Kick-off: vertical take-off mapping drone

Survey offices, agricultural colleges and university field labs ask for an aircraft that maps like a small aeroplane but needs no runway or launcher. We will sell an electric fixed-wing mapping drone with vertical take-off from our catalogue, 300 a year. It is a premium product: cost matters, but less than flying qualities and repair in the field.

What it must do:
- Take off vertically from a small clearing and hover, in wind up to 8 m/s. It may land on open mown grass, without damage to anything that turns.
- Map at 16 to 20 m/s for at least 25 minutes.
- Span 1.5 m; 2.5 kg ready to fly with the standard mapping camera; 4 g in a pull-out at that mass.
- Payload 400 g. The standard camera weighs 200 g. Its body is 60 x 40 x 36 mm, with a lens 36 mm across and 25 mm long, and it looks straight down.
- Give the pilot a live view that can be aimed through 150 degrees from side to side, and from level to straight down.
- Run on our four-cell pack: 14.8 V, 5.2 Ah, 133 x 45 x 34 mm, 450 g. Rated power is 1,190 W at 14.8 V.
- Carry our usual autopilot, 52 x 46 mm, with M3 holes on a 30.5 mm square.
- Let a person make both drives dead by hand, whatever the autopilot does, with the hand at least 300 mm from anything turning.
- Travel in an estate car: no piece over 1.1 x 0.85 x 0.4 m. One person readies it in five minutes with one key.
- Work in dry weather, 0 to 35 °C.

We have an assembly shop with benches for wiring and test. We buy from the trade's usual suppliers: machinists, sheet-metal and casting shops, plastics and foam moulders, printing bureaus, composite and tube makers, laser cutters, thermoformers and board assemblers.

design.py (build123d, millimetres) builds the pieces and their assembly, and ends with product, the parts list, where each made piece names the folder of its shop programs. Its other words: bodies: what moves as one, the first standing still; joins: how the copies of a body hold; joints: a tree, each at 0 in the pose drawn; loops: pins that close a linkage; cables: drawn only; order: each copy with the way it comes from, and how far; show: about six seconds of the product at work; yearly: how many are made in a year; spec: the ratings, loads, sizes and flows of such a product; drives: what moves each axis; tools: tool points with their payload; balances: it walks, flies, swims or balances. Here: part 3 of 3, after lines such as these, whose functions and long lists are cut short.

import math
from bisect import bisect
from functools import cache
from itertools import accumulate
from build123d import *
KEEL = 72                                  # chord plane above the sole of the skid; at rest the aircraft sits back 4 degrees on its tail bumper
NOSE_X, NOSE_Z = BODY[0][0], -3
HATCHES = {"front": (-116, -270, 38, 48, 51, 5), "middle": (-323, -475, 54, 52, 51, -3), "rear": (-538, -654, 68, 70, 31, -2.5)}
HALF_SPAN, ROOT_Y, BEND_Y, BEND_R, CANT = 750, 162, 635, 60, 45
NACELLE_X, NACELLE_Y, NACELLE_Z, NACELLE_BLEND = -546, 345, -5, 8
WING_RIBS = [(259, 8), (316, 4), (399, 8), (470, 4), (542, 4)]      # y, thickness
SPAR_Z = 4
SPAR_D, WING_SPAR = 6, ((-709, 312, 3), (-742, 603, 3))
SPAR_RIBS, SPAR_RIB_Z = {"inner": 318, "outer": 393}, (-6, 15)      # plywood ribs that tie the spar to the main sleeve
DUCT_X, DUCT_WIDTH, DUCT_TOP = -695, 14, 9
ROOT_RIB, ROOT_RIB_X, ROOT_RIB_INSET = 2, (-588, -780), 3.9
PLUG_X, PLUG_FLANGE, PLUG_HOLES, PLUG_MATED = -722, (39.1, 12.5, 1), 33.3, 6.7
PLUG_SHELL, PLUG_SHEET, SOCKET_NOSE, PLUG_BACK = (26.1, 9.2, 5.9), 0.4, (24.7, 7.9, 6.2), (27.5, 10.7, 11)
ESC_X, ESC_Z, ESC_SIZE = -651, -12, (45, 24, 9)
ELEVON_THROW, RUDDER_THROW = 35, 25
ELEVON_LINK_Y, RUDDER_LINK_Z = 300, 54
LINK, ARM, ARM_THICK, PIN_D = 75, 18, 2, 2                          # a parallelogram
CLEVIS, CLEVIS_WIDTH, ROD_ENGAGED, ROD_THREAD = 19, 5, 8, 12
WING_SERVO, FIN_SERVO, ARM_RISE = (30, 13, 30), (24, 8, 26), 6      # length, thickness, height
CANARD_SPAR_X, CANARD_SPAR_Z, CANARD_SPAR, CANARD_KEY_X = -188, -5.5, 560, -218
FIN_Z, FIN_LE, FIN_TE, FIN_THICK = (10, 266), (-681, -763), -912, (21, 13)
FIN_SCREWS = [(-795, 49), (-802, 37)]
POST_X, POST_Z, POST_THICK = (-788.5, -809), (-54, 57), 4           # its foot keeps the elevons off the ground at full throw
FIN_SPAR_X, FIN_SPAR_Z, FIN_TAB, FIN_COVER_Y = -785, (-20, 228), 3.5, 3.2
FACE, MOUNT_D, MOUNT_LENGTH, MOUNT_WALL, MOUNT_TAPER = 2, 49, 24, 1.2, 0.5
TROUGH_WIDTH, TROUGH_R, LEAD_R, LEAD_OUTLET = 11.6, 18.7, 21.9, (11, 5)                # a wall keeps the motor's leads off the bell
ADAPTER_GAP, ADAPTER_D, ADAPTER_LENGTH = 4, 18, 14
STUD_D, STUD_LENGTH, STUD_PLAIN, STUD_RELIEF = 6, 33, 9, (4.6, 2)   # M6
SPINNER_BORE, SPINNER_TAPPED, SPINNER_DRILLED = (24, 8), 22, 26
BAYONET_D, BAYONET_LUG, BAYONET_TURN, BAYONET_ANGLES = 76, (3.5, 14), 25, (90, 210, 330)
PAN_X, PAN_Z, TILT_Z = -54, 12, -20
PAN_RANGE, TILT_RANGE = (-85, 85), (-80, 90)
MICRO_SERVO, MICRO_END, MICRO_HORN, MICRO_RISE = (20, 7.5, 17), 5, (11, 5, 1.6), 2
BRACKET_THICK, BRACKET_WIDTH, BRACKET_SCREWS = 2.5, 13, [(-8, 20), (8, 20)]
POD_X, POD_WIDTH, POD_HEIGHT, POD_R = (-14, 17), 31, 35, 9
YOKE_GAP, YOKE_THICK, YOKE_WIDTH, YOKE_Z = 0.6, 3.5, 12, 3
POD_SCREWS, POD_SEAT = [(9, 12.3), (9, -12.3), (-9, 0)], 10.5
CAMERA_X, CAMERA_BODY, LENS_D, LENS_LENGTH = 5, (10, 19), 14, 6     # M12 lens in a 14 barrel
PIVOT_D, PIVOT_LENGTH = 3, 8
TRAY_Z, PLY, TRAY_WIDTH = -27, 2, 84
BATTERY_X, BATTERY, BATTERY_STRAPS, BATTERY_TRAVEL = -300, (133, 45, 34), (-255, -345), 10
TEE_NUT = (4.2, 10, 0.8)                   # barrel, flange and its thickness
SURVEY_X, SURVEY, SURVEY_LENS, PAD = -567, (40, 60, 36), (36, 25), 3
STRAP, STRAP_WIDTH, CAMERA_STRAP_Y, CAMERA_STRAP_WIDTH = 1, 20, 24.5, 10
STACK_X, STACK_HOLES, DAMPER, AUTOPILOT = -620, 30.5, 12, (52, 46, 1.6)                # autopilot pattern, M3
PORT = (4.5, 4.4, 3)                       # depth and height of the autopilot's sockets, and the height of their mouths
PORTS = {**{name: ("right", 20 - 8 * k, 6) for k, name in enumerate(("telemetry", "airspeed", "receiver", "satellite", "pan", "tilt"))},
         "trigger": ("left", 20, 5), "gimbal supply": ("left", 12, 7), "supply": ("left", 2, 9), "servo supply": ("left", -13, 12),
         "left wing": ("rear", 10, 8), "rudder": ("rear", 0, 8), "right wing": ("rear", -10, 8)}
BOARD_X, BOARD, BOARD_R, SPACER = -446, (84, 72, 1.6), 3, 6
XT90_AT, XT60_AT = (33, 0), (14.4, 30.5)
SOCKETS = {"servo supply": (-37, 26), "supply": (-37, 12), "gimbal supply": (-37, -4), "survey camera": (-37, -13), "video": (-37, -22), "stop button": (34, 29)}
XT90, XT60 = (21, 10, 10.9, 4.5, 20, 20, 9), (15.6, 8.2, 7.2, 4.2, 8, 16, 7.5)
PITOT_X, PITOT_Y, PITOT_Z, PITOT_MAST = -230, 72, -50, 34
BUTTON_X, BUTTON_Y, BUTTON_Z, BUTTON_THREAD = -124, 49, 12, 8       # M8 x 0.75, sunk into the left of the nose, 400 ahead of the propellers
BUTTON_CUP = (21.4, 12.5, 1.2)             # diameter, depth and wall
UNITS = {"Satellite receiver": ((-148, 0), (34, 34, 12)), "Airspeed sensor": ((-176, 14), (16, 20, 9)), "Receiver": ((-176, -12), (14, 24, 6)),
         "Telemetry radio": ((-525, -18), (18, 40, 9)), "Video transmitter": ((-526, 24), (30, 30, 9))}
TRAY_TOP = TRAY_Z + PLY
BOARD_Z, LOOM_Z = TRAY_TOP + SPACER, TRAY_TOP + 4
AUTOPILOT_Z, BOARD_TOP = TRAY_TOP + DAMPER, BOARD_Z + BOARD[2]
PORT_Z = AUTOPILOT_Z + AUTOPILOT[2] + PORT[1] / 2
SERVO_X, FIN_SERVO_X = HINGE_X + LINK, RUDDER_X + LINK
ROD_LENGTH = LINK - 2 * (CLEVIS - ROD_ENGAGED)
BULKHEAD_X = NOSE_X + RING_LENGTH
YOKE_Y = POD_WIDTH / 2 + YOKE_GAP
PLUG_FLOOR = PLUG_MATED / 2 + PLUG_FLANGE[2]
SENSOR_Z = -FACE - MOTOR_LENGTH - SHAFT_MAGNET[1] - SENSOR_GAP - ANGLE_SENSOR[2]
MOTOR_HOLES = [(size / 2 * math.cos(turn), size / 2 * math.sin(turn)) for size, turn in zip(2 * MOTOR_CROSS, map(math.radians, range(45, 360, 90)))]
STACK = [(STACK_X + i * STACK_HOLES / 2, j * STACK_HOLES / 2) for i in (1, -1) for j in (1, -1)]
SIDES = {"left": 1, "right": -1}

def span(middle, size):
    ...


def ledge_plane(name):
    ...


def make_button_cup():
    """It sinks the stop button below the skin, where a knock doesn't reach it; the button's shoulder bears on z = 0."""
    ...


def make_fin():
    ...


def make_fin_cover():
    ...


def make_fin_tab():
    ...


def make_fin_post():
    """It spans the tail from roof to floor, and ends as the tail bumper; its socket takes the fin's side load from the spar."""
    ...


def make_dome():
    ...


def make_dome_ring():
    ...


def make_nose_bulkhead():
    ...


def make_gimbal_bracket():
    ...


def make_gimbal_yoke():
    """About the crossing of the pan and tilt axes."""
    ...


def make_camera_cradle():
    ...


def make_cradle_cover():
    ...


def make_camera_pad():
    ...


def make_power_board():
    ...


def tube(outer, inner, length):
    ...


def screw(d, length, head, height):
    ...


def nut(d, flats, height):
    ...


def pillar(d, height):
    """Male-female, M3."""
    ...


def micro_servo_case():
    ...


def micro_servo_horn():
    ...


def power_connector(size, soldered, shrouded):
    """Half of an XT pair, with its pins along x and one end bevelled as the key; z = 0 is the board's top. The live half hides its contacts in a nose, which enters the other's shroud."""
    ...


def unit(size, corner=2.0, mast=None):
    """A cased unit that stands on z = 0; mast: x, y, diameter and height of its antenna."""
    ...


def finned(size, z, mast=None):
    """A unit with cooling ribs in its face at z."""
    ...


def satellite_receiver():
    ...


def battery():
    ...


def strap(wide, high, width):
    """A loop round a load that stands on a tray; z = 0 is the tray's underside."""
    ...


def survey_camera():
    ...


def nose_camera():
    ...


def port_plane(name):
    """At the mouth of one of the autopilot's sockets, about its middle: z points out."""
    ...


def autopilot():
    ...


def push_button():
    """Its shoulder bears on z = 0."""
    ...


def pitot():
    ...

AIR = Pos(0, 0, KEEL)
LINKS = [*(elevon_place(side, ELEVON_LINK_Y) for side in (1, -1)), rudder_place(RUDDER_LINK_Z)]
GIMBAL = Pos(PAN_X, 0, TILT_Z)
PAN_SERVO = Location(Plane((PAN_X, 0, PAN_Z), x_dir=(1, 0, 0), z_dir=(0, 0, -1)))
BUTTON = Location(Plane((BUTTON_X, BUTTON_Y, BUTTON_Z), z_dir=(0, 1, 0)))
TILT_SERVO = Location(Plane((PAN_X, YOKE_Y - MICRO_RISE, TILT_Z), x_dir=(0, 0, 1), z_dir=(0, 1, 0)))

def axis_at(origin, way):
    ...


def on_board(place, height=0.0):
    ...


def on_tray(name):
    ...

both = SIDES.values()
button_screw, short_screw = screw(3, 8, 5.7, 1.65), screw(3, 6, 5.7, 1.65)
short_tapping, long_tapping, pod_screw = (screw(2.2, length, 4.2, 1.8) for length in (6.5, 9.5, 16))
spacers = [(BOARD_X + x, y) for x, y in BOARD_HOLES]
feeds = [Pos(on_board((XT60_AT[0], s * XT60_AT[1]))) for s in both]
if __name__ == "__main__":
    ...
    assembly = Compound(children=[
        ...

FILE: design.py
        AIR * axis_at((CANARD_SPAR_X, -CANARD_SPAR / 2, CANARD_SPAR_Z), (0, 1, 0)) * tube(SPAR_D, 4, CANARD_SPAR),  # Canard spar-1
        AIR * make_fin(),  # Fin-1
        AIR * make_fin_cover(),  # Fin cover-1
        AIR * make_fin_tab(),  # Fin tab-1
        AIR * make_fin_post(),  # Fin post-1
        AIR * Pos(FIN_SPAR_X, 0, FIN_SPAR_Z[0]) * tube(SPAR_D, 4, FIN_SPAR_Z[1] - FIN_SPAR_Z[0]),  # Fin spar-1
        *[AIR * axis_at((x, -POST_THICK / 2 - FIN_TAB, z), (0, -1, 0)) * button_screw for x, z in FIN_SCREWS],  # Fin screw
        AIR * make_dome(),  # Dome-1
        AIR * make_dome_ring(),  # Dome ring-1
        AIR * make_nose_bulkhead(),  # Nose bulkhead-1
        AIR * make_gimbal_bracket(),  # Gimbal bracket-1
        *[AIR * axis_at((BULKHEAD_X + BRACKET_THICK, y, z), (1, 0, 0)) * long_tapping for y, z in BRACKET_SCREWS],  # Bracket screw
        *[AIR * place * micro_servo_case() for place in (PAN_SERVO, TILT_SERVO)],  # Gimbal servo
        *[AIR * place * micro_servo_horn() for place in (PAN_SERVO, TILT_SERVO)],  # Gimbal servo horn
        AIR * axis_at((PAN_X, 0, YOKE_Z + 2), (0, 0, -1)) * screw(2, 6, 4, 1.6),  # Pan screw-1
        AIR * GIMBAL * axis_at((0, YOKE_Y + YOKE_THICK, 0), (0, 1, 0)) * screw(2, 5, 4, 1.6),  # Tilt screw-1
        AIR * GIMBAL * axis_at((0, -YOKE_Y - YOKE_THICK, 0), (0, 1, 0)) * tube(PIVOT_D, 0, PIVOT_LENGTH),  # Tilt pivot-1
        AIR * GIMBAL * make_gimbal_yoke(),  # Gimbal yoke-1
        AIR * GIMBAL * make_camera_cradle(),  # Camera cradle-1
        AIR * GIMBAL * make_cradle_cover(),  # Cradle cover-1
        *[AIR * GIMBAL * Pos(x, y, POD_SEAT) * pod_screw for x, y in POD_SCREWS],  # Cradle screw
        AIR * GIMBAL * nose_camera(),  # Nose camera-1
        AIR * Pos(BATTERY_X, 0, TRAY_TOP) * battery(),  # Battery-1
        *[AIR * Pos(x, 0, TRAY_Z) * strap(BATTERY[1], PLY + BATTERY[2], STRAP_WIDTH) for x in BATTERY_STRAPS],  # Battery strap
        AIR * Pos(on_board(XT90_AT)) * Rot(0, 0, 90) * power_connector(XT90, soldered=True, shrouded=True),  # Battery socket-1
        AIR * Pos(on_board(XT90_AT)) * Rot(0, 0, 90) * power_connector(XT90, soldered=False, shrouded=False),  # Battery plug-1
        *[AIR * place * power_connector(XT60, soldered=True, shrouded=False) for place in feeds],  # Feed socket
        *[AIR * place * power_connector(XT60, soldered=False, shrouded=True) for place in feeds],  # Feed plug
        AIR * Pos(SURVEY_X, 0, TRAY_TOP) * make_camera_pad(),  # Camera pad-1
        AIR * Pos(SURVEY_X, 0, TRAY_TOP + PAD) * survey_camera(),  # Survey camera-1
        *[AIR * Pos(SURVEY_X, s * CAMERA_STRAP_Y, TRAY_Z) * Rot(0, 0, 90) * strap(SURVEY[0], PLY + PAD + SURVEY[2], CAMERA_STRAP_WIDTH) for s in both],  # Camera strap
        *[AIR * Pos(x, y, TRAY_TOP) * pillar(5.5, SPACER) for x, y in spacers],  # Spacer
        *[AIR * Pos(x, y, TRAY_Z - 2.4) * nut(3, 5.5, 2.4) for x, y in spacers + STACK],  # Spacer nut
        AIR * Pos(BOARD_X, 0, BOARD_Z) * make_power_board(),  # Power board-1
        *[AIR * Pos(x, y, BOARD_TOP) * short_screw for x, y in spacers],  # Board screw
        *[AIR * Pos(x, y, TRAY_TOP) * pillar(6, DAMPER) for x, y in STACK],  # Damper
        AIR * Pos(STACK_X, 0, AUTOPILOT_Z) * autopilot(),  # Autopilot-1
        *[AIR * Pos(x, y, AUTOPILOT_Z + AUTOPILOT[2]) * short_screw for x, y in STACK],  # Autopilot screw
        AIR * on_tray("Video transmitter") * finned(UNITS["Video transmitter"][1], UNITS["Video transmitter"][1][2], mast=(8, 0, 7, 52)),  # Video transmitter-1
        AIR * on_tray("Airspeed sensor") * unit(UNITS["Airspeed sensor"][1]),  # Airspeed sensor-1
        AIR * on_tray("Receiver") * unit(UNITS["Receiver"][1], mast=(0, -8, 2, 45)),  # Receiver-1
        AIR * on_tray("Satellite receiver") * satellite_receiver(),  # Satellite receiver-1
        AIR * on_tray("Telemetry radio") * unit(UNITS["Telemetry radio"][1], mast=(0, -10, 6, 58)),  # Telemetry radio-1
        AIR * BUTTON * make_button_cup(),  # Button cup-1
        AIR * BUTTON * push_button(),  # Stop button-1
        AIR * BUTTON * Pos(0, 0, BUTTON_CUP[2]) * nut(BUTTON_THREAD, 13, 4),  # Button nut-1
        AIR * Pos(PITOT_X, PITOT_Y, PITOT_Z) * pitot(),  # Pitot tube-1
    ])


def at(x, y, z):
    return [x, y, z + KEEL]


def copies(name, *numbers):
    return [f"{name}-{n}" for n in numbers]


def made(name, material, finish, **more):
    return {name: {"folder": name.lower().replace(" ", "_"), "material": material, "finish": finish, **more}}


def bought(name, finish, material, grams, *threads):
    return {"bought": name, "finish": finish, "material": material, "grams": grams, **({"threads": list(threads)} if threads else {})}


def thread(male, d, start, end):
    return {"male": male, "d": d, "pitch": {2: 0.4, 3: 0.5, 6: 1, 8: 0.75}[d], "from": start, "to": end}


def put(names, way=None, travel=40, **more):
    return {"put": [names] if isinstance(names, str) else names, **({"from": way, "travel": travel} if way else {}), **more}


def group(name, *steps):
    return {"group": name, "steps": list(steps)}


def lead(d, colour, *corners, ends_on=("frame", 0)):
    """A cable along straight runs, bent round each corner at 3.4 diameters; ends_on: the body that carries its last corners, and how many."""
    corners = [Vector(c) for c in corners]
    ways = [(b - a).normalized() for a, b in zip(corners, corners[1:])]
    body, count = ends_on
    through = []
    for k, corner in enumerate(corners):
        before, after = ways[max(k - 1, 0)], ways[min(k, len(ways) - 1)]
        cut = 3.4 * d * math.tan(math.radians(before.get_angle(after)) / 2)
        for point, way in [(corner - before * cut, before), (corner + after * cut, after)][:2 if cut > 0.01 else 1]:
            through.append([body if k >= len(corners) - count else "frame", [round(v, 2) for v in at(*point)], [round(v, 4) for v in way]])
    return {"d": d, "finish": f"{colour} rubber", "through": through}


PALE, SLATE, CARBON = "#b7d2d7 plastic", "#557f96 plastic", "#1c1c1e plastic"
ABOVE, BELOW, AHEAD, BEHIND, LEFT, RIGHT = [0, 0, 1], [0, 0, -1], [1, 0, 0], [-1, 0, 0], [0, 1, 0], [0, -1, 0]
HALVES = ["Left fuselage half-1", "Right fuselage half-1"]
NOSE_UNITS, CAMERA_UNITS = ("Satellite receiver", "Airspeed sensor", "Receiver"), ("Telemetry radio", "Video transmitter", "Camera pad")
POWER_SOCKETS = ["Battery socket-1", "Feed socket-1", "Feed socket-2"]
SURFACES = [("left elevon", 1), ("right elevon", 2), ("rudder", 3)]
FOAM = ["Left fuselage half", "Right fuselage half", "Front hatch", "Middle hatch", "Rear hatch", "Left wing", "Right wing", "Left wing cover",
        "Right wing cover", "Left elevon", "Right elevon", "Left canard", "Right canard", "Fin", "Fin cover", "Rudder"]
MOTOR = "brushless outrunner motor 2820, 800 rpm/V, 14.8 V 580 W"
ELEVON_SERVO, RUDDER_SERVO = "metal-geared wing servo 6 V, 0.45 N m, with arm", "metal-geared slim servo 6 V, 0.25 N m, with arm"
GIMBAL_SERVO, CONNECTOR = "sub-micro servo 6 V, 0.15 N m, with horn", "D-sub 7W2 {}, 40 A contacts"
CONTROLLER = "brushless speed controller 14.8 V 50 A with current limit, current telemetry and propeller parking"
THRUST, LIFT = 26, 34          # newtons: of each propeller, and on each wing panel at 4 g


def pillar_threads(height):
    return thread(True, 3, [0, 0, 0], [0, 0, -5.5]), thread(False, 3, [0, 0, height], [0, 0, height - 5])


def pushrod_steps(n, way, pin_way):
    return [group(f"pushrod {n}", put(f"Pushrod-{n}"), put(f"Lock nut-{2 * n - 1}", BEHIND, 12), put(f"Lock nut-{2 * n}", AHEAD, 12),
                  put(f"Clevis-{2 * n - 1}", BEHIND, 12), put(f"Clevis-{2 * n}", AHEAD, 12)),
            put(f"@pushrod {n}", way, 20), put(copies("Clevis pin", 2 * n - 1, 2 * n), pin_way, 8), put(copies("Pin clip", 2 * n - 1, 2 * n), BEHIND, 5)]


def wing_steps(name, side, n):
    """A wing, built on its own."""
    big, out, inward = name.capitalize(), [0, side, 0], [0, -side, 0]
    return group(
        f"{name} wing", put(f"{big} wing-1"),
        group(f"{name} spars", put(f"Main sleeve-{n}"), put(f"Inner spar rib-{n}", out, 90), put(f"Outer spar rib-{n}", out, 15),
              put(f"Wing spar-{n}", [WING_SPAR[1][0] - WING_SPAR[0][0], side * (WING_SPAR[1][1] - WING_SPAR[0][1]), 0], 95)),
        put(f"@{name} spars", BELOW), put(f"Rear sleeve-{n}", BELOW), put(f"{big} wing cover-1", BELOW),
        put(f"{big} wing rib-1", inward, 20), put(f"Wing plug-{n}", inward, 25), put(copies("Connector screw", 2 * n + 3, 2 * n + 4), inward, 15),
        put(f"Motor mount-{n}", AHEAD, 55), put(f"Angle sensor-{n}", AHEAD, 55),
        group(f"{name} motor", put(f"Motor plate-{n}"), put([f"Motor stator-{n}", f"Motor rotor-{n}"], BEHIND, 65), put(copies("Motor screw", *range(4 * n - 3, 4 * n + 1)), AHEAD, 12),
              put(f"Shaft magnet-{n}", BEHIND, 10), put(f"Prop adapter-{n}", AHEAD, 15), put(f"Set screw-{2 * n - 1}", ABOVE, 12), put(f"Set screw-{2 * n}", BELOW, 12)),
        put(f"@{name} motor", AHEAD, 55), put(copies("Plate screw", *range(4 * n - 3, 4 * n + 1)), AHEAD, 10),
        put(f"Speed controller-{n}", BELOW), put([f"Elevon servo-{n}", f"Elevon servo arm-{n}"], BELOW),
        group(f"{name} elevon", group(f"{name} hinge rod", put(f"Elevon rod-{n}"), put(f"Hinge-{2 * n - 1}", out, 200), put(f"Hinge-{2 * n}", out, 30)),
              put(f"@{name} hinge rod"), put(f"{big} elevon-1", BEHIND, 20), put(f"Root hinge-{n}", inward, 15), put(f"Horn-{n}", BELOW, 10)),
        put(f"@{name} elevon", BEHIND, 25), *pushrod_steps(n, BELOW, LEFT))


def wing_joins(name, n):
    big = name.capitalize()
    wing, rib, root, half = f"{big} wing-1", f"{big} wing rib-1", f"{big} root rib-1", HALVES[n - 1]
    glued = [*((wing, c) for c in (f"{big} wing cover-1", rib, f"Main sleeve-{n}", f"Rear sleeve-{n}", f"Wing spar-{n}", f"Motor mount-{n}",
                                  f"Elevon servo-{n}", f"Root hinge-{n}", *copies("Hinge", 2 * n - 1, 2 * n))),
             (rib, f"Main sleeve-{n}"), (rib, f"Rear sleeve-{n}"), (f"{big} wing cover-1", f"Speed controller-{n}"),
             *((f"{end} spar rib-{n}", c) for end in ("Inner", "Outer") for c in (wing, f"Main sleeve-{n}", f"Wing spar-{n}")),
             (f"Motor rotor-{n}", f"Shaft magnet-{n}"), (f"Motor mount-{n}", f"Angle sensor-{n}"),
             (f"{big} elevon-1", f"Elevon rod-{n}"), (f"{big} elevon-1", f"Horn-{n}"), (half, root), (half, f"Dome magnet-{n}"), (half, f"Stiffener-{n}"),
             (half, f"{big} canard-1"), (half, "Canard spar-1"), (f"{big} canard-1", "Canard spar-1"),
             *((half, c) for c in ("Nose tray-1", "Battery tray-1", "Camera tray-1", "Skid-1", "Window frame-1", "Fin post-1", "Nose bulkhead-1", *copies("Magnet", n, n + 2, n + 4)))]
    # the speed controller and the angle sensor sit on tape, the servo in hot glue that peels off, and the insert is melted in
    return [[a, b, "glue"] for a, b in glued] + [[root, f"Insert-{n}", "press"]]


def linkage_joints(name, n):
    place = AIR * LINKS[n - 1]
    way, throw = ([0, 0, 1], RUDDER_THROW) if name == "rudder" else ([0, 1, 0], ELEVON_THROW)
    point = lambda x, z: list((place * Pos(x, 0, z)).position)
    joints = [{"name": name, "type": "hinge", "on": "frame", "moves": name, "at": point(0, 0), "axis": way, "range": [-throw, throw]},
              {"name": f"{name} servo", "type": "hinge", "on": "frame", "moves": f"{name} servo arm", "at": point(LINK, 0), "axis": way, "range": [-throw, throw]},
              {"name": f"{name} pushrod", "type": "hinge", "on": f"{name} servo arm", "moves": f"{name} pushrod", "at": point(LINK, -ARM), "axis": way, "range": [-throw, throw]}]
    return joints, {"between": [f"{name} pushrod", name], "at": point(0, -ARM), "axis": way}


def unit_face(name, x=0, y=0, z=4.0):
    """A point on a unit's side: x and y are shares of its half length and width."""
    (middle_x, middle_y), (length, width, _) = UNITS[name]
    return middle_x + x * length / 2, middle_y + y * width / 2, TRAY_TOP + z


def port(name, out=0.0):
    """A point on the way out of one of the autopilot's sockets; 0 is its floor."""
    return tuple(port_plane(name).from_local_coords((0, 0, out + 1 - PORT[0])) + Vector(STACK_X, 0, AUTOPILOT_Z))


def battery_leads():
    """They rise over the rear stop in an arch, which is the slack for the plug and for the pack's travel."""
    rear, (x, _, top), z = BATTERY_X - BATTERY[0] / 2, on_board(XT90_AT, XT90[4] + XT90[5]), TRAY_TOP + 26
    return [lead(4.5, colour, (rear, y, z), (rear - 15.5, y, z), (rear - 15.5, y, top + 18), (x, y, top + 18), (x, y, top)) for colour, y in (("red", XT90[2] / 2), ("black", -XT90[2] / 2))]

def wing_leads(side):
    """From the board and the autopilot to a wing's socket, and from its plug to the controller, the motor and the servo."""
    socket, plug = span(ROOT_Y - ROOT_RIB, 2 * (PLUG_FLOOR + PLUG_BACK[2]))
    duct = (WING_RIBS[0][0] - 20, SPAR_RIBS["inner"] + 9)
    esc_front, esc_rear, esc_z = ESC_X + ESC_SIZE[0] / 2, ESC_X - ESC_SIZE[0] / 2, ESC_Z - ESC_SIZE[2] / 2
    (feed_x, y, top), (signal_x, signal_y, _) = on_board(XT60_AT, XT60[4] + XT60[5]), port("left wing")
    runs = []
    for colour, way, z in (("red", 1, 3), ("black", -1, 5)):
        x, high, cabin = feed_x + way * XT60[2] / 2, top + 14.5 + 2 * way, 46 + 2 * way
        contact, lane, inlet = PLUG_X + 7 * way, DUCT_X + 2.25 * way, NACELLE_Y - 3.5 * way
        runs += [(3.5, colour, (x, y, top), (x, y, high), (-462, y, high), (-495, cabin, 14), (contact, cabin, 14), (contact, 70, 12), (contact, 110, SPAR_Z), (contact, socket, SPAR_Z)),
                 (3.5, colour, (contact, plug, SPAR_Z), (contact, plug + 12, SPAR_Z), (lane, duct[0], z), (lane, duct[1], 2), (lane, inlet, esc_z), (esc_rear, inlet, esc_z))]
    runs += [(3, "grey", (signal_x, signal_y, PORT_Z), (PLUG_X, signal_y, PORT_Z), (PLUG_X, 60, -5), (PLUG_X, 125, SPAR_Z), (PLUG_X, socket, SPAR_Z)),
             (2.2, "orange", (PLUG_X, plug, 2.5), (PLUG_X, plug + 5, 2.5), (PLUG_X, plug + 15, -1), (PLUG_X, ELEVON_LINK_Y - ARM_RISE - WING_SERVO[2], -1)),
             (1.8, "white", (PLUG_X, plug, 6), (PLUG_X, plug + 6, 6), (PLUG_X + 2, plug + 18, 9), (DUCT_X, duct[0], 8), (DUCT_X, duct[1], 6.5),
              (DUCT_X - 3, NACELLE_Y + 7.5, -13.2), (esc_rear, NACELLE_Y + 7.5, -13.2)),
             (1.8, "white", (NACELLE_X + SENSOR_Z, NACELLE_Y, NACELLE_Z), (NACELLE_X + SENSOR_Z - 8, NACELLE_Y, NACELLE_Z), (esc_front + 14, NACELLE_Y + 8.5, esc_z), (esc_front, NACELLE_Y + 8.5, esc_z))]
    for k, colour in enumerate(("red", "yellow", "blue")):
        y, z = NACELLE_Y + 3.6 * (k - 1), NACELLE_Z - LEAD_R
        runs.append((3.5, colour, (esc_front, y, esc_z), (esc_front + 6, y, esc_z), (NACELLE_X + SENSOR_Z - 7, y, z), (NACELLE_X - FACE - LEAD_OUTLET[1], y, z)))
    return [lead(d, colour, *((x, side * y, z) for x, y, z in corners)) for d, colour, *corners in runs]


def loom(name, d, colour, *rest, **more):
    """A lead from the autopilot's right side, forward along the trays' edge."""
    x, y = port(name)[0], -39 - 2.2 * list(PORTS).index(name)
    return lead(d, colour, port(name), (x, y, PORT_Z), (-586, y, PORT_Z), (-556, y, LOOM_Z), *(c if len(c) == 3 else (c[0], y, LOOM_Z) for c in rest), **more)


def supply_lead(name, lane, z):
    """From the power board along the left of the survey camera to the autopilot."""
    (x, y, top), end = on_board(SOCKETS[name], 4), port(name)
    return lead(2, "red", (x, y, top), (x, y, z), (-503, lane, z), (-556, lane, z), (-586, lane, PORT_Z), (end[0], lane, PORT_Z), end)


def gimbal_way(offset):
    """Through the bulkhead, round a slack loop and into the back of the camera's pod."""
    x, y, z = BULKHEAD_X + 7 + offset, -6.5, TILT_Z - offset
    return [(NOSE_X - 16, y - 2 * offset, 0), (x, y - 2 * offset, 0), (x, 24, 0), (x, 24, -38), (x, y, -38), (x, y, z), (PAN_X + POD_X[0] + 2, y, z)]


def equipment_leads():
    gps, air, radio = (unit_face(*face) for face in (("Satellite receiver", 0, -1), ("Airspeed sensor", -1), ("Receiver", 0, -1)))
    telemetry, video_in, video_feed = unit_face("Telemetry radio", -1, -0.5), unit_face("Video transmitter", 1, 0.2), unit_face("Video transmitter", 1, -0.6)
    hose, trigger, button = unit_face("Airspeed sensor", -1, 0.6, 6), port("trigger"), (BUTTON_X, BUTTON_Y - 14, BUTTON_Z)
    camera, video, stop = (on_board(SOCKETS[name], 4) for name in ("survey camera", "video", "stop button"))
    return [supply_lead("gimbal supply", 39, -2), supply_lead("supply", 41.2, 0.5), supply_lead("servo supply", 43.4, 3),
            lead(2, "red", camera, (*camera[:2], -5), (-510, 0, -5), (SURVEY_X + SURVEY[0] / 2, 0, -5)),
            lead(2, "red", video, (*video[:2], -4), (-497, video[1], -4), (-497, video[1] + 10, LOOM_Z), (-497, video_feed[1], LOOM_Z), video_feed),
            lead(2, "grey", (SURVEY_X, SURVEY[1] / 2, PORT_Z - 3), (SURVEY_X, 37, PORT_Z - 3), (trigger[0], 37, PORT_Z), trigger),
            lead(2, "white", stop, (*stop[:2], -4), (-392, 38, -4), (-370, 38, LOOM_Z), (-175, 38, LOOM_Z), (-150, 24, BUTTON_Z), (BUTTON_X, 24, BUTTON_Z), button),
            lead(2.2, "orange", port("rudder"), (FIN_SERVO_X + 21, 0, PORT_Z), (FIN_SERVO_X + 21, 0, 54), (FIN_SERVO_X + 17, 0, 62)),
            loom("telemetry", 2, "grey", (-548,), (-541, *telemetry[1:]), telemetry), loom("satellite", 2, "grey", gps[:1], gps),
            loom("airspeed", 2, "grey", (-199,), (-199, *air[1:]), air), loom("receiver", 2, "grey", radio[:1], radio),
            loom("pan", 1.5, "orange", (-142,), (NOSE_X - 24, 6, 4), (BULKHEAD_X + 4, 6, 4), (PAN_X - 22, 1, 14.5), (PAN_X + MICRO_END - MICRO_SERVO[0], 1, 14.5)),
            loom("tilt", 1.5, "orange", (-138,), *gimbal_way(1), (PAN_X, YOKE_Y - MICRO_RISE - MICRO_SERVO[2] - 0.6, TILT_Z - 1), ends_on=("camera", 3)),
            lead(1.5, "yellow", video_in, (-505, *video_in[1:]), (-494, 40.5, LOOM_Z), (-140, 40.5, LOOM_Z), (NOSE_X - 28, 10, -8), *gimbal_way(-1),
                 (PAN_X + CAMERA_X, -6.5, TILT_Z + 1), ends_on=("camera", 3)),
            lead(3, "white", (PITOT_X, PITOT_Y - PITOT_MAST, PITOT_Z), (PITOT_X, 26, PITOT_Z), (-218, 28, -41), (-206, 28, hose[2]), (-194, *hose[1:]), hose)]


# Supply rails, all from the power board, which takes the battery (14.8 V, 16.8 V when full; 79 A at most, 46 A in the hover) by its XT90 plug (12 AWG, 90 A)
#   Each wing, 38 A at most, which its controller's current limit also holds on a full pack: power switch, 50 A fuse, XT60 plug, wing connector, controller (14 AWG)
#   Flight rails, behind a 5 A fuse of their own and ahead of the wings' switches and fuses:
#     6 V from a 5 A converter, 3.3 A while all stall: to the autopilot's main servo rail, for the elevon and rudder servos
#     5 V from a 3 A converter, 2 A: to the autopilot, and from there to the receivers, the radio and the sensors
#   Payload rails, behind a 3 A fuse:
#     6 V from a 3 A converter, 0.7 A while both stall: by a four-pin plug, which fits no other socket, to the autopilot's second servo rail, for the pan and tilt servos
#     12 V (11 V from an empty pack) from a 3 A converter, 1 A: by two-pin plugs to the survey camera and the video transmitter, which gives the nose camera its 5 V
# Drives and inputs
#   Each motor: three phases from its 50 A speed controller, and a four-core lead from its angle sensor, whose level position is taught when the propeller is fitted
#   Each wing's five-core lead: throttle, the controller's current telemetry, and the elevon servo's signal and supply
#   Rudder, pan and tilt servos: a three-core lead each, whose plug pulls out of the autopilot and comes away with the fin or the gimbal
#   Satellite receiver, control receiver, telemetry radio, airspeed sensor, camera trigger: a lead each to its socket on the autopilot
#   Stop button: latched in, it turns on both wings' power switches, and its lamp shows them live; let out, or with its lead broken, both drives are dead whatever the autopilot does
# Each lead is drawn as one cord: its cores, the signal plugs and the motors' bullet plugs at the controllers are left out
CABLES = [*battery_leads(), *wing_leads(1), *wing_leads(-1), *equipment_leads()]

product = {
    "name": "Twin-motor canard VTOL mapping drone",
    "yearly": 300,
    "pieces": {
        **{name: piece for foam in FOAM for name, piece in made(foam, "foam", PALE).items()},
        **made("Skid", "PA12", PALE), **made("Belly window", "acrylic", "clear"), **made("Window frame", "PA12", "dark grey plastic"), **made("Button cup", "PA12", PALE),
        **made("Inner spar rib", "plywood", "plywood"), **made("Outer spar rib", "plywood", "plywood"),
        **made("Nose tray", "plywood", "plywood"), **made("Battery tray", "plywood", "plywood"), **made("Camera tray", "plywood", "plywood"),
        **made("Battery stop", "PA12", "dark grey plastic"), **made("Camera pad", "foam", "dark grey plastic"),
        **made("Left root rib", "PA12", "dark grey plastic"), **made("Right root rib", "PA12", "dark grey plastic"),
        **made("Left wing rib", "PA12", "dark grey plastic"), **made("Right wing rib", "PA12", "dark grey plastic"),
        **made("Fin tab", "PA12", "dark grey plastic"), **made("Fin post", "PA12", "dark grey plastic"),
        **made("Motor mount", "PA12", PALE), **made("Motor plate", "aluminium 5052-H32", "#b7d2d7 paint"),
        **made("Hinge", "PA6", PALE), **made("Horn", "PA6", PALE), **made("Root hinge", "PA12", "#9dbec7 plastic"),
        **made("Pushrod", "stainless steel 304", "stainless steel", threads=[thread(True, 2, [0, 0, 0], [0, 0, ROD_THREAD]), thread(True, 2, [0, 0, ROD_LENGTH], [0, 0, ROD_LENGTH - ROD_THREAD])]),
        **made("Prop adapter", "aluminium 6061-T6", "aluminium",
               threads=[thread(True, 6, [0, 0, ADAPTER_LENGTH + STUD_LENGTH], [0, 0, ADAPTER_LENGTH + STUD_PLAIN + STUD_RELIEF[1]])]),
        **made("Hub cap", "aluminium 6061-T6", "aluminium"),
        **made("Spinner", "acetal (POM)", PALE, threads=[thread(False, 6, [0, 0, SPINNER_BORE[1]], [0, 0, SPINNER_TAPPED])]),
        **made("Dome", "PETG", "clear"), **made("Dome ring", "PA12", SLATE), **made("Nose bulkhead", "PA12", "#9dbec7 plastic"),
        **made("Gimbal bracket", "PA12", "#9dbec7 plastic"), **made("Gimbal yoke", "PA12", SLATE),
        **made("Camera cradle", "PA12", SLATE), **made("Cradle cover", "PA12", SLATE), **made("Power board", "FR4", "green plastic"),
        # The magnets' fields cancel at the compass: on the left their north poles point down in the hatches and forward at the dome, on the right up and aft
        "Magnet": {"bought": "MAGNET 6x3"}, "Dome magnet": {"bought": "MAGNET 4x2"},
        # Motor, set, fin, pan, tilt, board and autopilot screws, the spacers' nuts and the spinners get threadlocker, and the wing lock screws a nylon patch
        "Insert": {"bought": "INSERT M3x4"}, "Wing lock screw": {"bought": "ISO4762 M3x10"},
        "Motor screw": {"bought": "ISO7380 M3x6", "finish": "zinc steel"}, "Fin screw": {"bought": "ISO7380 M3x8", "finish": "blackened steel"}, "Autopilot screw": {"bought": "ISO7380 M3x6"},
        "Set screw": {"bought": "ISO4026 M3x6"}, "Prop nut": {"bought": "ISO7040 M6"}, "Spacer nut": {"bought": "ISO4032 M3"}, "Lock nut": {"bought": "ISO4032 M2"},
        "Pin clip": {"bought": "DIN6799 1.5"}, "Tilt pivot": {"bought": "ISO2338 3x8"}, "Pan screw": {"bought": "ISO7045 M2x6"},
        "Tilt screw": {"bought": "ISO7045 M2x5"}, "Bracket screw": {"bought": "TAPPING 2.2x9.5"}, "Cradle screw": {"bought": "TAPPING 2.2x16"},
        "Plate screw": {"bought": "TAPPING 2.2x9.5", "finish": "zinc steel"}, "Button nut": {"bought": "ISO4035 M8x0.75"},
        "Window screw": {"bought": "TAPPING 2.2x6.5"}, "Connector screw": {"bought": "TAPPING 2.2x6.5"}, "Board screw": {"bought": "ISO7380 M3x6"},
        "Clamp screw": {"bought": "ISO7380 M3x8"}, "Clamp washer": {"bought": "ISO7089 M3"},
        "Tee nut": bought("claw nut M3 for 2 mm plywood", "zinc steel", "steel", 0.6, thread(False, 3, [0, 0, PLY - 0.2], [0, 0, -TEE_NUT[2]])),
        "Stop button": bought("latching push button M8 with lamp, 24 V 0.5 A", "#b03028 plastic", "plastic", 2.5, thread(True, BUTTON_THREAD, [0, 0, 0], [0, 0, 8])),
        "Main joiner": bought("carbon fibre tube 12 x 10 x 800", CARBON, "carbon fibre", 42),
        "Rear joiner": bought("carbon fibre tube 8 x 6 x 520", CARBON, "carbon fibre", 17),
        "Main sleeve": bought("glass fibre tube 13.2 x 12.2", "#c9cf9a plastic", "glass fibre", 9),
        "Rear sleeve": bought("glass fibre tube 9.2 x 8.2", "#c9cf9a plastic", "glass fibre", 2.5),
        "Wing spar": bought("carbon fibre tube 6 x 4 x 293", CARBON, "carbon fibre", 7),
        "Canard spar": bought("carbon fibre tube 6 x 4 x 560", CARBON, "carbon fibre", 13),
        "Fin spar": bought("carbon fibre tube 6 x 4 x 248", CARBON, "carbon fibre", 6),
        "Stiffener": bought("carbon fibre tube 4 x 2.5 x 520", CARBON, "carbon fibre", 6),
        "Elevon rod": bought("carbon fibre rod 3 x 406", CARBON, "carbon fibre", 4.3),
        "Rudder rod": bought("carbon fibre rod 3 x 196", CARBON, "carbon fibre", 2.1),
        "Motor stator": bought(MOTOR, "#30343a paint", "aluminium", 78, *(thread(False, 3, [x, y, 0], [x, y, -6]) for x, y in MOTOR_HOLES)),
        "Motor rotor": bought(MOTOR, "#30343a paint", "steel", 54),
        "Left propeller": bought("propeller 12 x 6, left-handed", "#1f4660 plastic", "PA6-GF30", 24),
        "Right propeller": bought("propeller 12 x 6, right-handed", "#1f4660 plastic", "PA6-GF30", 24),
        "Speed controller": bought(CONTROLLER, "black plastic", "plastic", 30),
        "Shaft magnet": bought("diametrically magnetised magnet 6 x 2.5", "chrome", "steel", 0.5), "Angle sensor": bought("magnetic angle sensor 5 V", "green plastic", "plastic", 0.6),
        "Elevon servo": bought(ELEVON_SERVO, "black plastic", "plastic", 21), "Elevon servo arm": bought(ELEVON_SERVO, "white plastic", "PA6", 2),
        "Rudder servo": bought(RUDDER_SERVO, "black plastic", "plastic", 9), "Rudder servo arm": bought(RUDDER_SERVO, "white plastic", "PA6", 1),
        "Gimbal servo": bought(GIMBAL_SERVO, "#1d3c44 paint", "aluminium", 5.5),
        "Gimbal servo horn": bought(GIMBAL_SERVO, "aluminium", "aluminium", 0.5, thread(False, 2, [0, 0, MICRO_RISE + MICRO_HORN[2]], [0, 0, -0.5])),
        "Clevis": bought("aluminium clevis M2", "aluminium", "aluminium", 0.7, thread(False, 2, [CLEVIS, 0, 0], [9.5, 0, 0])),
        "Clevis pin": bought("clevis pin 2 x 6.3 with head and groove", "stainless steel", "stainless steel 304", 0.2),
        "Wing socket": bought(CONNECTOR.format("socket with floating bushes"), "zinc steel", "plastic", 7), "Wing plug": bought(CONNECTOR.format("plug"), "zinc steel", "plastic", 6),
        "Battery": bought("lithium-polymer pack 4S 14.8 V 5200 mAh 35C with 150 A protection board, thermistor and balance lead", "#27457a plastic", "plastic", 450),
        "Feed socket": bought("XT60 socket 60 A", "#e8b820 plastic", "PA6", 3.3), "Feed plug": bought("XT60 plug 60 A", "#e8b820 plastic", "PA6", 3.5),
        "Battery socket": bought("XT90 socket 90 A", "#e8b820 plastic", "PA6", 7), "Battery plug": bought("XT90 plug 90 A", "#e8b820 plastic", "PA6", 7),
        "Battery strap": bought("hook-and-loop strap 20 wide", "black fabric", "fabric", 2.5), "Camera strap": bought("hook-and-loop strap 10 wide", "black fabric", "fabric", 1.2),
        "Survey camera": bought("mapping camera 24 MP with lens, 12 V 3 W", "#26282b paint", "aluminium", 200),
        "Nose camera": bought("video camera 19 x 19 with M12 lens, 5 V 1 W", "black plastic", "plastic", 7),
        "Autopilot": bought("autopilot with gyros, accelerometers and barometer, 5 V 2 W, two servo rails of 10 A", "#2a2d33 plastic", "plastic", 16),
        "Spacer": bought("aluminium spacer M3 x 6, male-female", "aluminium", "aluminium", 0.4, *pillar_threads(SPACER)),
        "Damper": bought("anti-vibration standoff M3 x 12 with brass threads, male-female", "#b03028 plastic", "plastic", 0.9, *pillar_threads(DAMPER)),
        "Video transmitter": bought("video transmitter 5.8 GHz with antenna, 12 V 3 W", "aluminium", "aluminium", 14),
        "Airspeed sensor": bought("airspeed sensor 5 V", "#2a2d33 plastic", "plastic", 4), "Receiver": bought("control receiver 2.4 GHz, 5 V", "#2a2d33 plastic", "plastic", 3),
        "Satellite receiver": bought("satellite receiver with compass, 5 V", "#d9c7a0 plastic", "plastic", 16),
        "Telemetry radio": bought("telemetry radio 915 MHz with antenna, 5 V", "#2a2d33 plastic", "plastic", 12),
        "Pitot tube": bought("pitot tube 4 mm on a mast", "aluminium", "aluminium", 3),
    },
    "bodies": {
        "frame": [],
        **{f"{name} propeller": [f"{piece}-{n}" for piece in ("Motor rotor", "Shaft magnet", "Prop adapter", "Hub cap", "Prop nut", "Spinner")]
           + [f"{name.capitalize()} propeller-1", *copies("Set screw", 2 * n - 1, 2 * n)] for n, name in enumerate(SIDES, 1)},
        **{f"{name} elevon": [f"{name.capitalize()} elevon-1", f"Elevon rod-{n}", f"Horn-{n}"] for n, name in enumerate(SIDES, 1)},
        "rudder": ["Rudder-1", "Rudder rod-1", "Horn-3"],
        **{f"{name} servo arm": [f"Elevon servo arm-{n}" if n < 3 else "Rudder servo arm-1"] for name, n in SURFACES},
        **{f"{name} pushrod": [f"Pushrod-{n}", *(f"{piece}-{k}" for piece in ("Clevis", "Clevis pin", "Pin clip", "Lock nut") for k in (2 * n - 1, 2 * n))] for name, n in SURFACES},
        "yoke": ["Gimbal yoke-1", *copies("Gimbal servo horn", 1, 2), "Pan screw-1", "Tilt screw-1", "Tilt pivot-1"],
        "camera": ["Camera cradle-1", "Cradle cover-1", "Nose camera-1", "Gimbal servo-2", *copies("Cradle screw", 1, 2, 3)],
    },
    "joins": [
        [*HALVES, "glue"], *wing_joins("left", 1), *wing_joins("right", 2),
        *([f"{name.capitalize()} hatch-1", f"Magnet-{7 + 2 * k + i}", "glue"] for k, name in enumerate(HATCHES) for i in (0, 1)),
        *([f"Magnet-{n}", f"Magnet-{n + 6}", "magnet"] for n in range(1, 7)), *([*copies("Dome magnet", n, n + 2), "magnet"] for n in (1, 2)),
        *(["Fin-1", c, "glue"] for c in ("Fin cover-1", "Fin tab-1", "Fin spar-1", "Rudder servo-1", *copies("Hinge", 5, 6, 7))),
        ["Fin tab-1", "Fin spar-1", "glue"], ["Fin post-1", "Insert-3", "press"], ["Fin post-1", "Insert-4", "press"],      # the inserts are melted in
        ["Rudder-1", "Rudder rod-1", "glue"], ["Rudder-1", "Horn-3", "glue"],
        *([f"Clevis pin-{n}", f"Pin clip-{n}", "snap"] for n in range(1, 7)),
        ["Dome ring-1", "Dome-1", "glue"], *(["Dome ring-1", c, "glue"] for c in copies("Dome magnet", 3, 4)),
        ["Gimbal yoke-1", "Tilt pivot-1", "glue"], ["Gimbal bracket-1", "Gimbal servo-1", "glue"],
        # radios and sensors sit on foam tape
        *(["Nose tray-1", f"{name}-1", "glue"] for name in NOSE_UNITS),
        *(["Camera tray-1", f"{name}-1", "glue"] for name in CAMERA_UNITS),
        *(["Battery tray-1", c, "press"] for c in copies("Tee nut", 1, 2)),
        *(["Power board-1", socket, "solder"] for socket in POWER_SOCKETS),
        *([socket, socket.replace("socket", "plug"), "press"] for socket in POWER_SOCKETS),       # held by their sprung contacts
        # the straps close by hook and loop
        *([f"{load} strap-{n}", held, "tie"] for load, unit_name in (("Battery", "Battery-1"), ("Camera", "Survey camera-1")) for n in (1, 2) for held in (unit_name, f"{load} tray-1")),
        [HALVES[0], "Pitot tube-1", "glue"], [HALVES[0], "Button cup-1", "glue"],
    ],
    "joints": [
        *({"name": f"{name} propeller", "type": "hinge", "on": "frame", "moves": f"{name} propeller", "at": at(NACELLE_X, side * NACELLE_Y, NACELLE_Z),
           "axis": [-side, 0, 0]} for name, side in SIDES.items()),
        *(joint for name, n in SURFACES for joint in linkage_joints(name, n)[0]),
        {"name": "pan", "type": "hinge", "on": "frame", "moves": "yoke", "at": at(PAN_X, 0, PAN_Z), "axis": [0, 0, 1], "range": PAN_RANGE},
        {"name": "tilt", "type": "hinge", "on": "yoke", "moves": "camera", "at": at(PAN_X, 0, TILT_Z), "axis": [0, 1, 0], "range": TILT_RANGE},
    ],
    "loops": [linkage_joints(name, n)[1] for name, n in SURFACES],
    "drives": [
        *({"joint": f"{name} propeller", "by": [f"Motor stator-{n}", f"Motor rotor-{n}"], "rated": 0.38, "peak": 0.45, "speed": 9800 * 6} for n, name in enumerate(SIDES, 1)),
        *({"joint": f"{name} elevon servo", "by": [f"Elevon servo-{n}", f"Elevon servo arm-{n}"], "rated": 0.35, "peak": 0.45, "speed": 600} for n, name in enumerate(SIDES, 1)),
        {"joint": "rudder servo", "by": ["Rudder servo-1", "Rudder servo arm-1"], "rated": 0.2, "peak": 0.25, "speed": 500},
        *({"joint": name, "by": [f"Gimbal servo-{n}", f"Gimbal servo horn-{n}"], "rated": 0.1, "peak": 0.15, "speed": 500} for n, name in enumerate(("pan", "tilt"), 1)),
    ],
    "tools": [{"on": "Nose camera-1", "at": at(PAN_X + CAMERA_X + CAMERA_BODY[0] + LENS_LENGTH, 0, TILT_Z), "payload_kg": 0.01},
              {"on": "Camera tray-1", "at": at(SURVEY_X, 0, TRAY_TOP), "payload_kg": 0.4}],
    "balances": True,
    "cables": CABLES,
    # The leads are made up with their plugs on the bench, so nothing is soldered in the airframe; they are laid before the right half and the wing covers close over them
    "order": [
        put(HALVES[0]), put("Stiffener-1", RIGHT, 70),
        group("nose tray", put("Nose tray-1"), put([f"{name}-1" for name in NOSE_UNITS], ABOVE, 10)),
        group("battery tray", put("Battery tray-1"), put(copies("Tee nut", 1, 2), BELOW, 10), put(copies("Spacer", 1, 2, 3, 4), ABOVE, 10), put(copies("Spacer nut", 1, 2, 3, 4), BELOW, 10),
              put(copies("Battery stop", 1, 2), ABOVE, 10), put(copies("Clamp washer", 1, 2), ABOVE, 20), put(copies("Clamp screw", 1, 2), ABOVE, 25)),
        group("camera tray", put("Camera tray-1"), put(copies("Damper", 1, 2, 3, 4), ABOVE, 10), put(copies("Spacer nut", 5, 6, 7, 8), BELOW, 10),
              put([f"{name}-1" for name in CAMERA_UNITS], ABOVE, 10)),
        put("@nose tray", RIGHT, 60), put("@battery tray", RIGHT, 60), put("@camera tray", RIGHT, 60),
        group("fin post", put("Fin post-1"), put(copies("Insert", 3, 4), LEFT, 8)),
        put("@fin post", RIGHT, 10), put("Window frame-1", RIGHT, 35),
        group("right half", put(HALVES[1]), put("Stiffener-2", LEFT, 70)), put("@right half", RIGHT, 60),
        put(copies("Magnet", *range(1, 7)), ABOVE, 30), put(copies("Dome magnet", 1, 2), AHEAD, 10), put("Skid-1", BELOW, 15), put("Pitot tube-1", LEFT, 25),
        put("Belly window-1", BELOW, 15), put(copies("Window screw", 1, 2, 3), BELOW, 15),
        group("stop button", put("Button cup-1"), put("Stop button-1", RIGHT, 20), put("Button nut-1", LEFT, 20)), put("@stop button", LEFT, 40),
        *(step for n, (name, side) in enumerate(SIDES.items(), 1) for step in (
            group(f"{name} root rib", put(f"{name.capitalize()} root rib-1"), put(f"Insert-{n}", ABOVE, 8)), put(f"@{name} root rib", [0, side, 0], 35),
            put(f"Wing socket-{n}", [0, side, 0], 25), put(copies("Connector screw", 2 * n - 1, 2 * n), [0, side, 0], 15))),
        put("Canard spar-1", LEFT, 460), put("Left canard-1", LEFT, 130), put("Right canard-1", RIGHT, 130),
        group("fin", put("Fin-1"), put("Fin tab-1", LEFT, 20), put("Fin spar-1", LEFT, 20), put("Fin cover-1", LEFT, 15),
              put(["Rudder servo-1", "Rudder servo arm-1"], LEFT, 20),
              group("rudder", group("rudder hinge rod", put("Rudder rod-1"), put("Hinge-5", ABOVE, 170), put("Hinge-6", ABOVE, 100), put("Hinge-7", ABOVE, 30)),
                    put("@rudder hinge rod"), put("Rudder-1", BEHIND, 20), put("Horn-3", LEFT, 10)),
              put("@rudder", BEHIND, 130), *pushrod_steps(3, LEFT, ABOVE)),
        put("@fin", ABOVE, 85), put(copies("Fin screw", 1, 2), RIGHT, 15),
        group("power board", put("Power board-1"), put(POWER_SOCKETS, ABOVE, 10)), put("@power board", path=[[0, 0, 22], [30, 0, 0], [0, 0, 80]]),
        put(copies("Board screw", 1, 2, 3, 4), ABOVE, 100), put(copies("Feed plug", 1, 2), ABOVE, 90),
        put("Autopilot-1", ABOVE, 90), put(copies("Autopilot screw", 1, 2, 3, 4), ABOVE, 90),
        put("Survey camera-1", ABOVE, 120), put(copies("Camera strap", 1, 2), in_place="threaded"),
        group("gimbal", put("Nose bulkhead-1"), put("Gimbal bracket-1", AHEAD, 10), put(copies("Bracket screw", 1, 2), AHEAD, 15),
              put(["Gimbal servo-1", "Gimbal servo horn-1"], BELOW, 10), put("Gimbal yoke-1", BELOW, 10), put("Pan screw-1", BELOW, 40),
              group("camera pod", put("Camera cradle-1"), put("Nose camera-1", ABOVE, 15), put(["Gimbal servo-2", "Gimbal servo horn-2"], ABOVE, 20),
                    put("Cradle cover-1", ABOVE, 15), put(copies("Cradle screw", 1, 2, 3), ABOVE, 25)),
              put("@camera pod", BELOW, 30), put("Tilt screw-1", LEFT, 10), put("Tilt pivot-1", RIGHT, 10)),
        put("@gimbal", AHEAD, 15),
        group("dome", put("Dome ring-1"), put(copies("Dome magnet", 3, 4), BEHIND, 6), put("Dome-1", AHEAD, 15)),
        put("@dome", AHEAD, 80, turn={"at": at(NOSE_X, 0, NOSE_Z), "axis": [1, 0, 0], "angle": BAYONET_TURN}),
        put("Main joiner-1", LEFT, 580), put("Rear joiner-1", LEFT, 440),
        *(step for n, (name, side) in enumerate(SIDES.items(), 1) for step in (
            wing_steps(name, side, n), put(f"@{name} wing", [0, side, 0], 260), put(f"Wing lock screw-{n}", BELOW, 30))),
        put("Battery-1", path=[[0, 0, 32], [-99, 0, 0], [0, 0, 80]]), put(copies("Battery strap", 1, 2), in_place="threaded"), put("Battery plug-1", ABOVE, 90),
        *(step for k, name in enumerate(HATCHES) for step in (
            group(f"{name} hatch", put(f"{name.capitalize()} hatch-1"), put(copies("Magnet", 7 + 2 * k, 8 + 2 * k), [-v for v in ledge_plane(name).z_dir], 8)),
            put(f"@{name} hatch", list(ledge_plane(name).z_dir), 30))),
        put(["Left propeller-1", "Right propeller-1"], AHEAD, 40), put(copies("Hub cap", 1, 2), AHEAD, 40), put(copies("Prop nut", 1, 2), AHEAD, 25), put(copies("Spinner", 1, 2), AHEAD, 25),
    ],
    "show": [
        {"move": {"left propeller": 540, "right propeller": 540, "left elevon servo": 30, "right elevon servo": 30, "tilt": 60}, "seconds": 1.2},
        {"move": {"left propeller": 1440, "right propeller": 1440, "left elevon servo": -30, "right elevon servo": -30, "pan": -70}, "seconds": 1.2, "steady": True},
        {"move": {"left propeller": 2340, "right propeller": 2340, "left elevon servo": 30, "right elevon servo": -30, "rudder servo": 25, "tilt": 20}, "seconds": 1.2, "steady": True},
        {"move": {"left propeller": 3240, "right propeller": 3240, "left elevon servo": -30, "right elevon servo": 30, "rudder servo": -25, "pan": 70}, "seconds": 1.4, "steady": True},
        {"move": {"left propeller": 3960, "right propeller": 3960, "left elevon servo": 0, "right elevon servo": 0, "rudder servo": 0, "pan": 0, "tilt": 0}, "seconds": 1.2},
    ],
    # The pieces' mass leaves out about 140 g of leads and glue
    "spec": {"grams": 2500, "size": [912, 2 * HALF_SPAN, FIN_Z[1] + KEEL], "volts": 14.8, "watts": 1190,
             "loads": [*({"on": f"Prop adapter-{n}", "newtons": THRUST, "way": AHEAD} for n in (1, 2)),
                       *({"on": f"{name.capitalize()} wing-1", "newtons": LIFT, "way": ABOVE, "at": at(-700, side * 390, 15)} for name, side in SIDES.items())]},
}
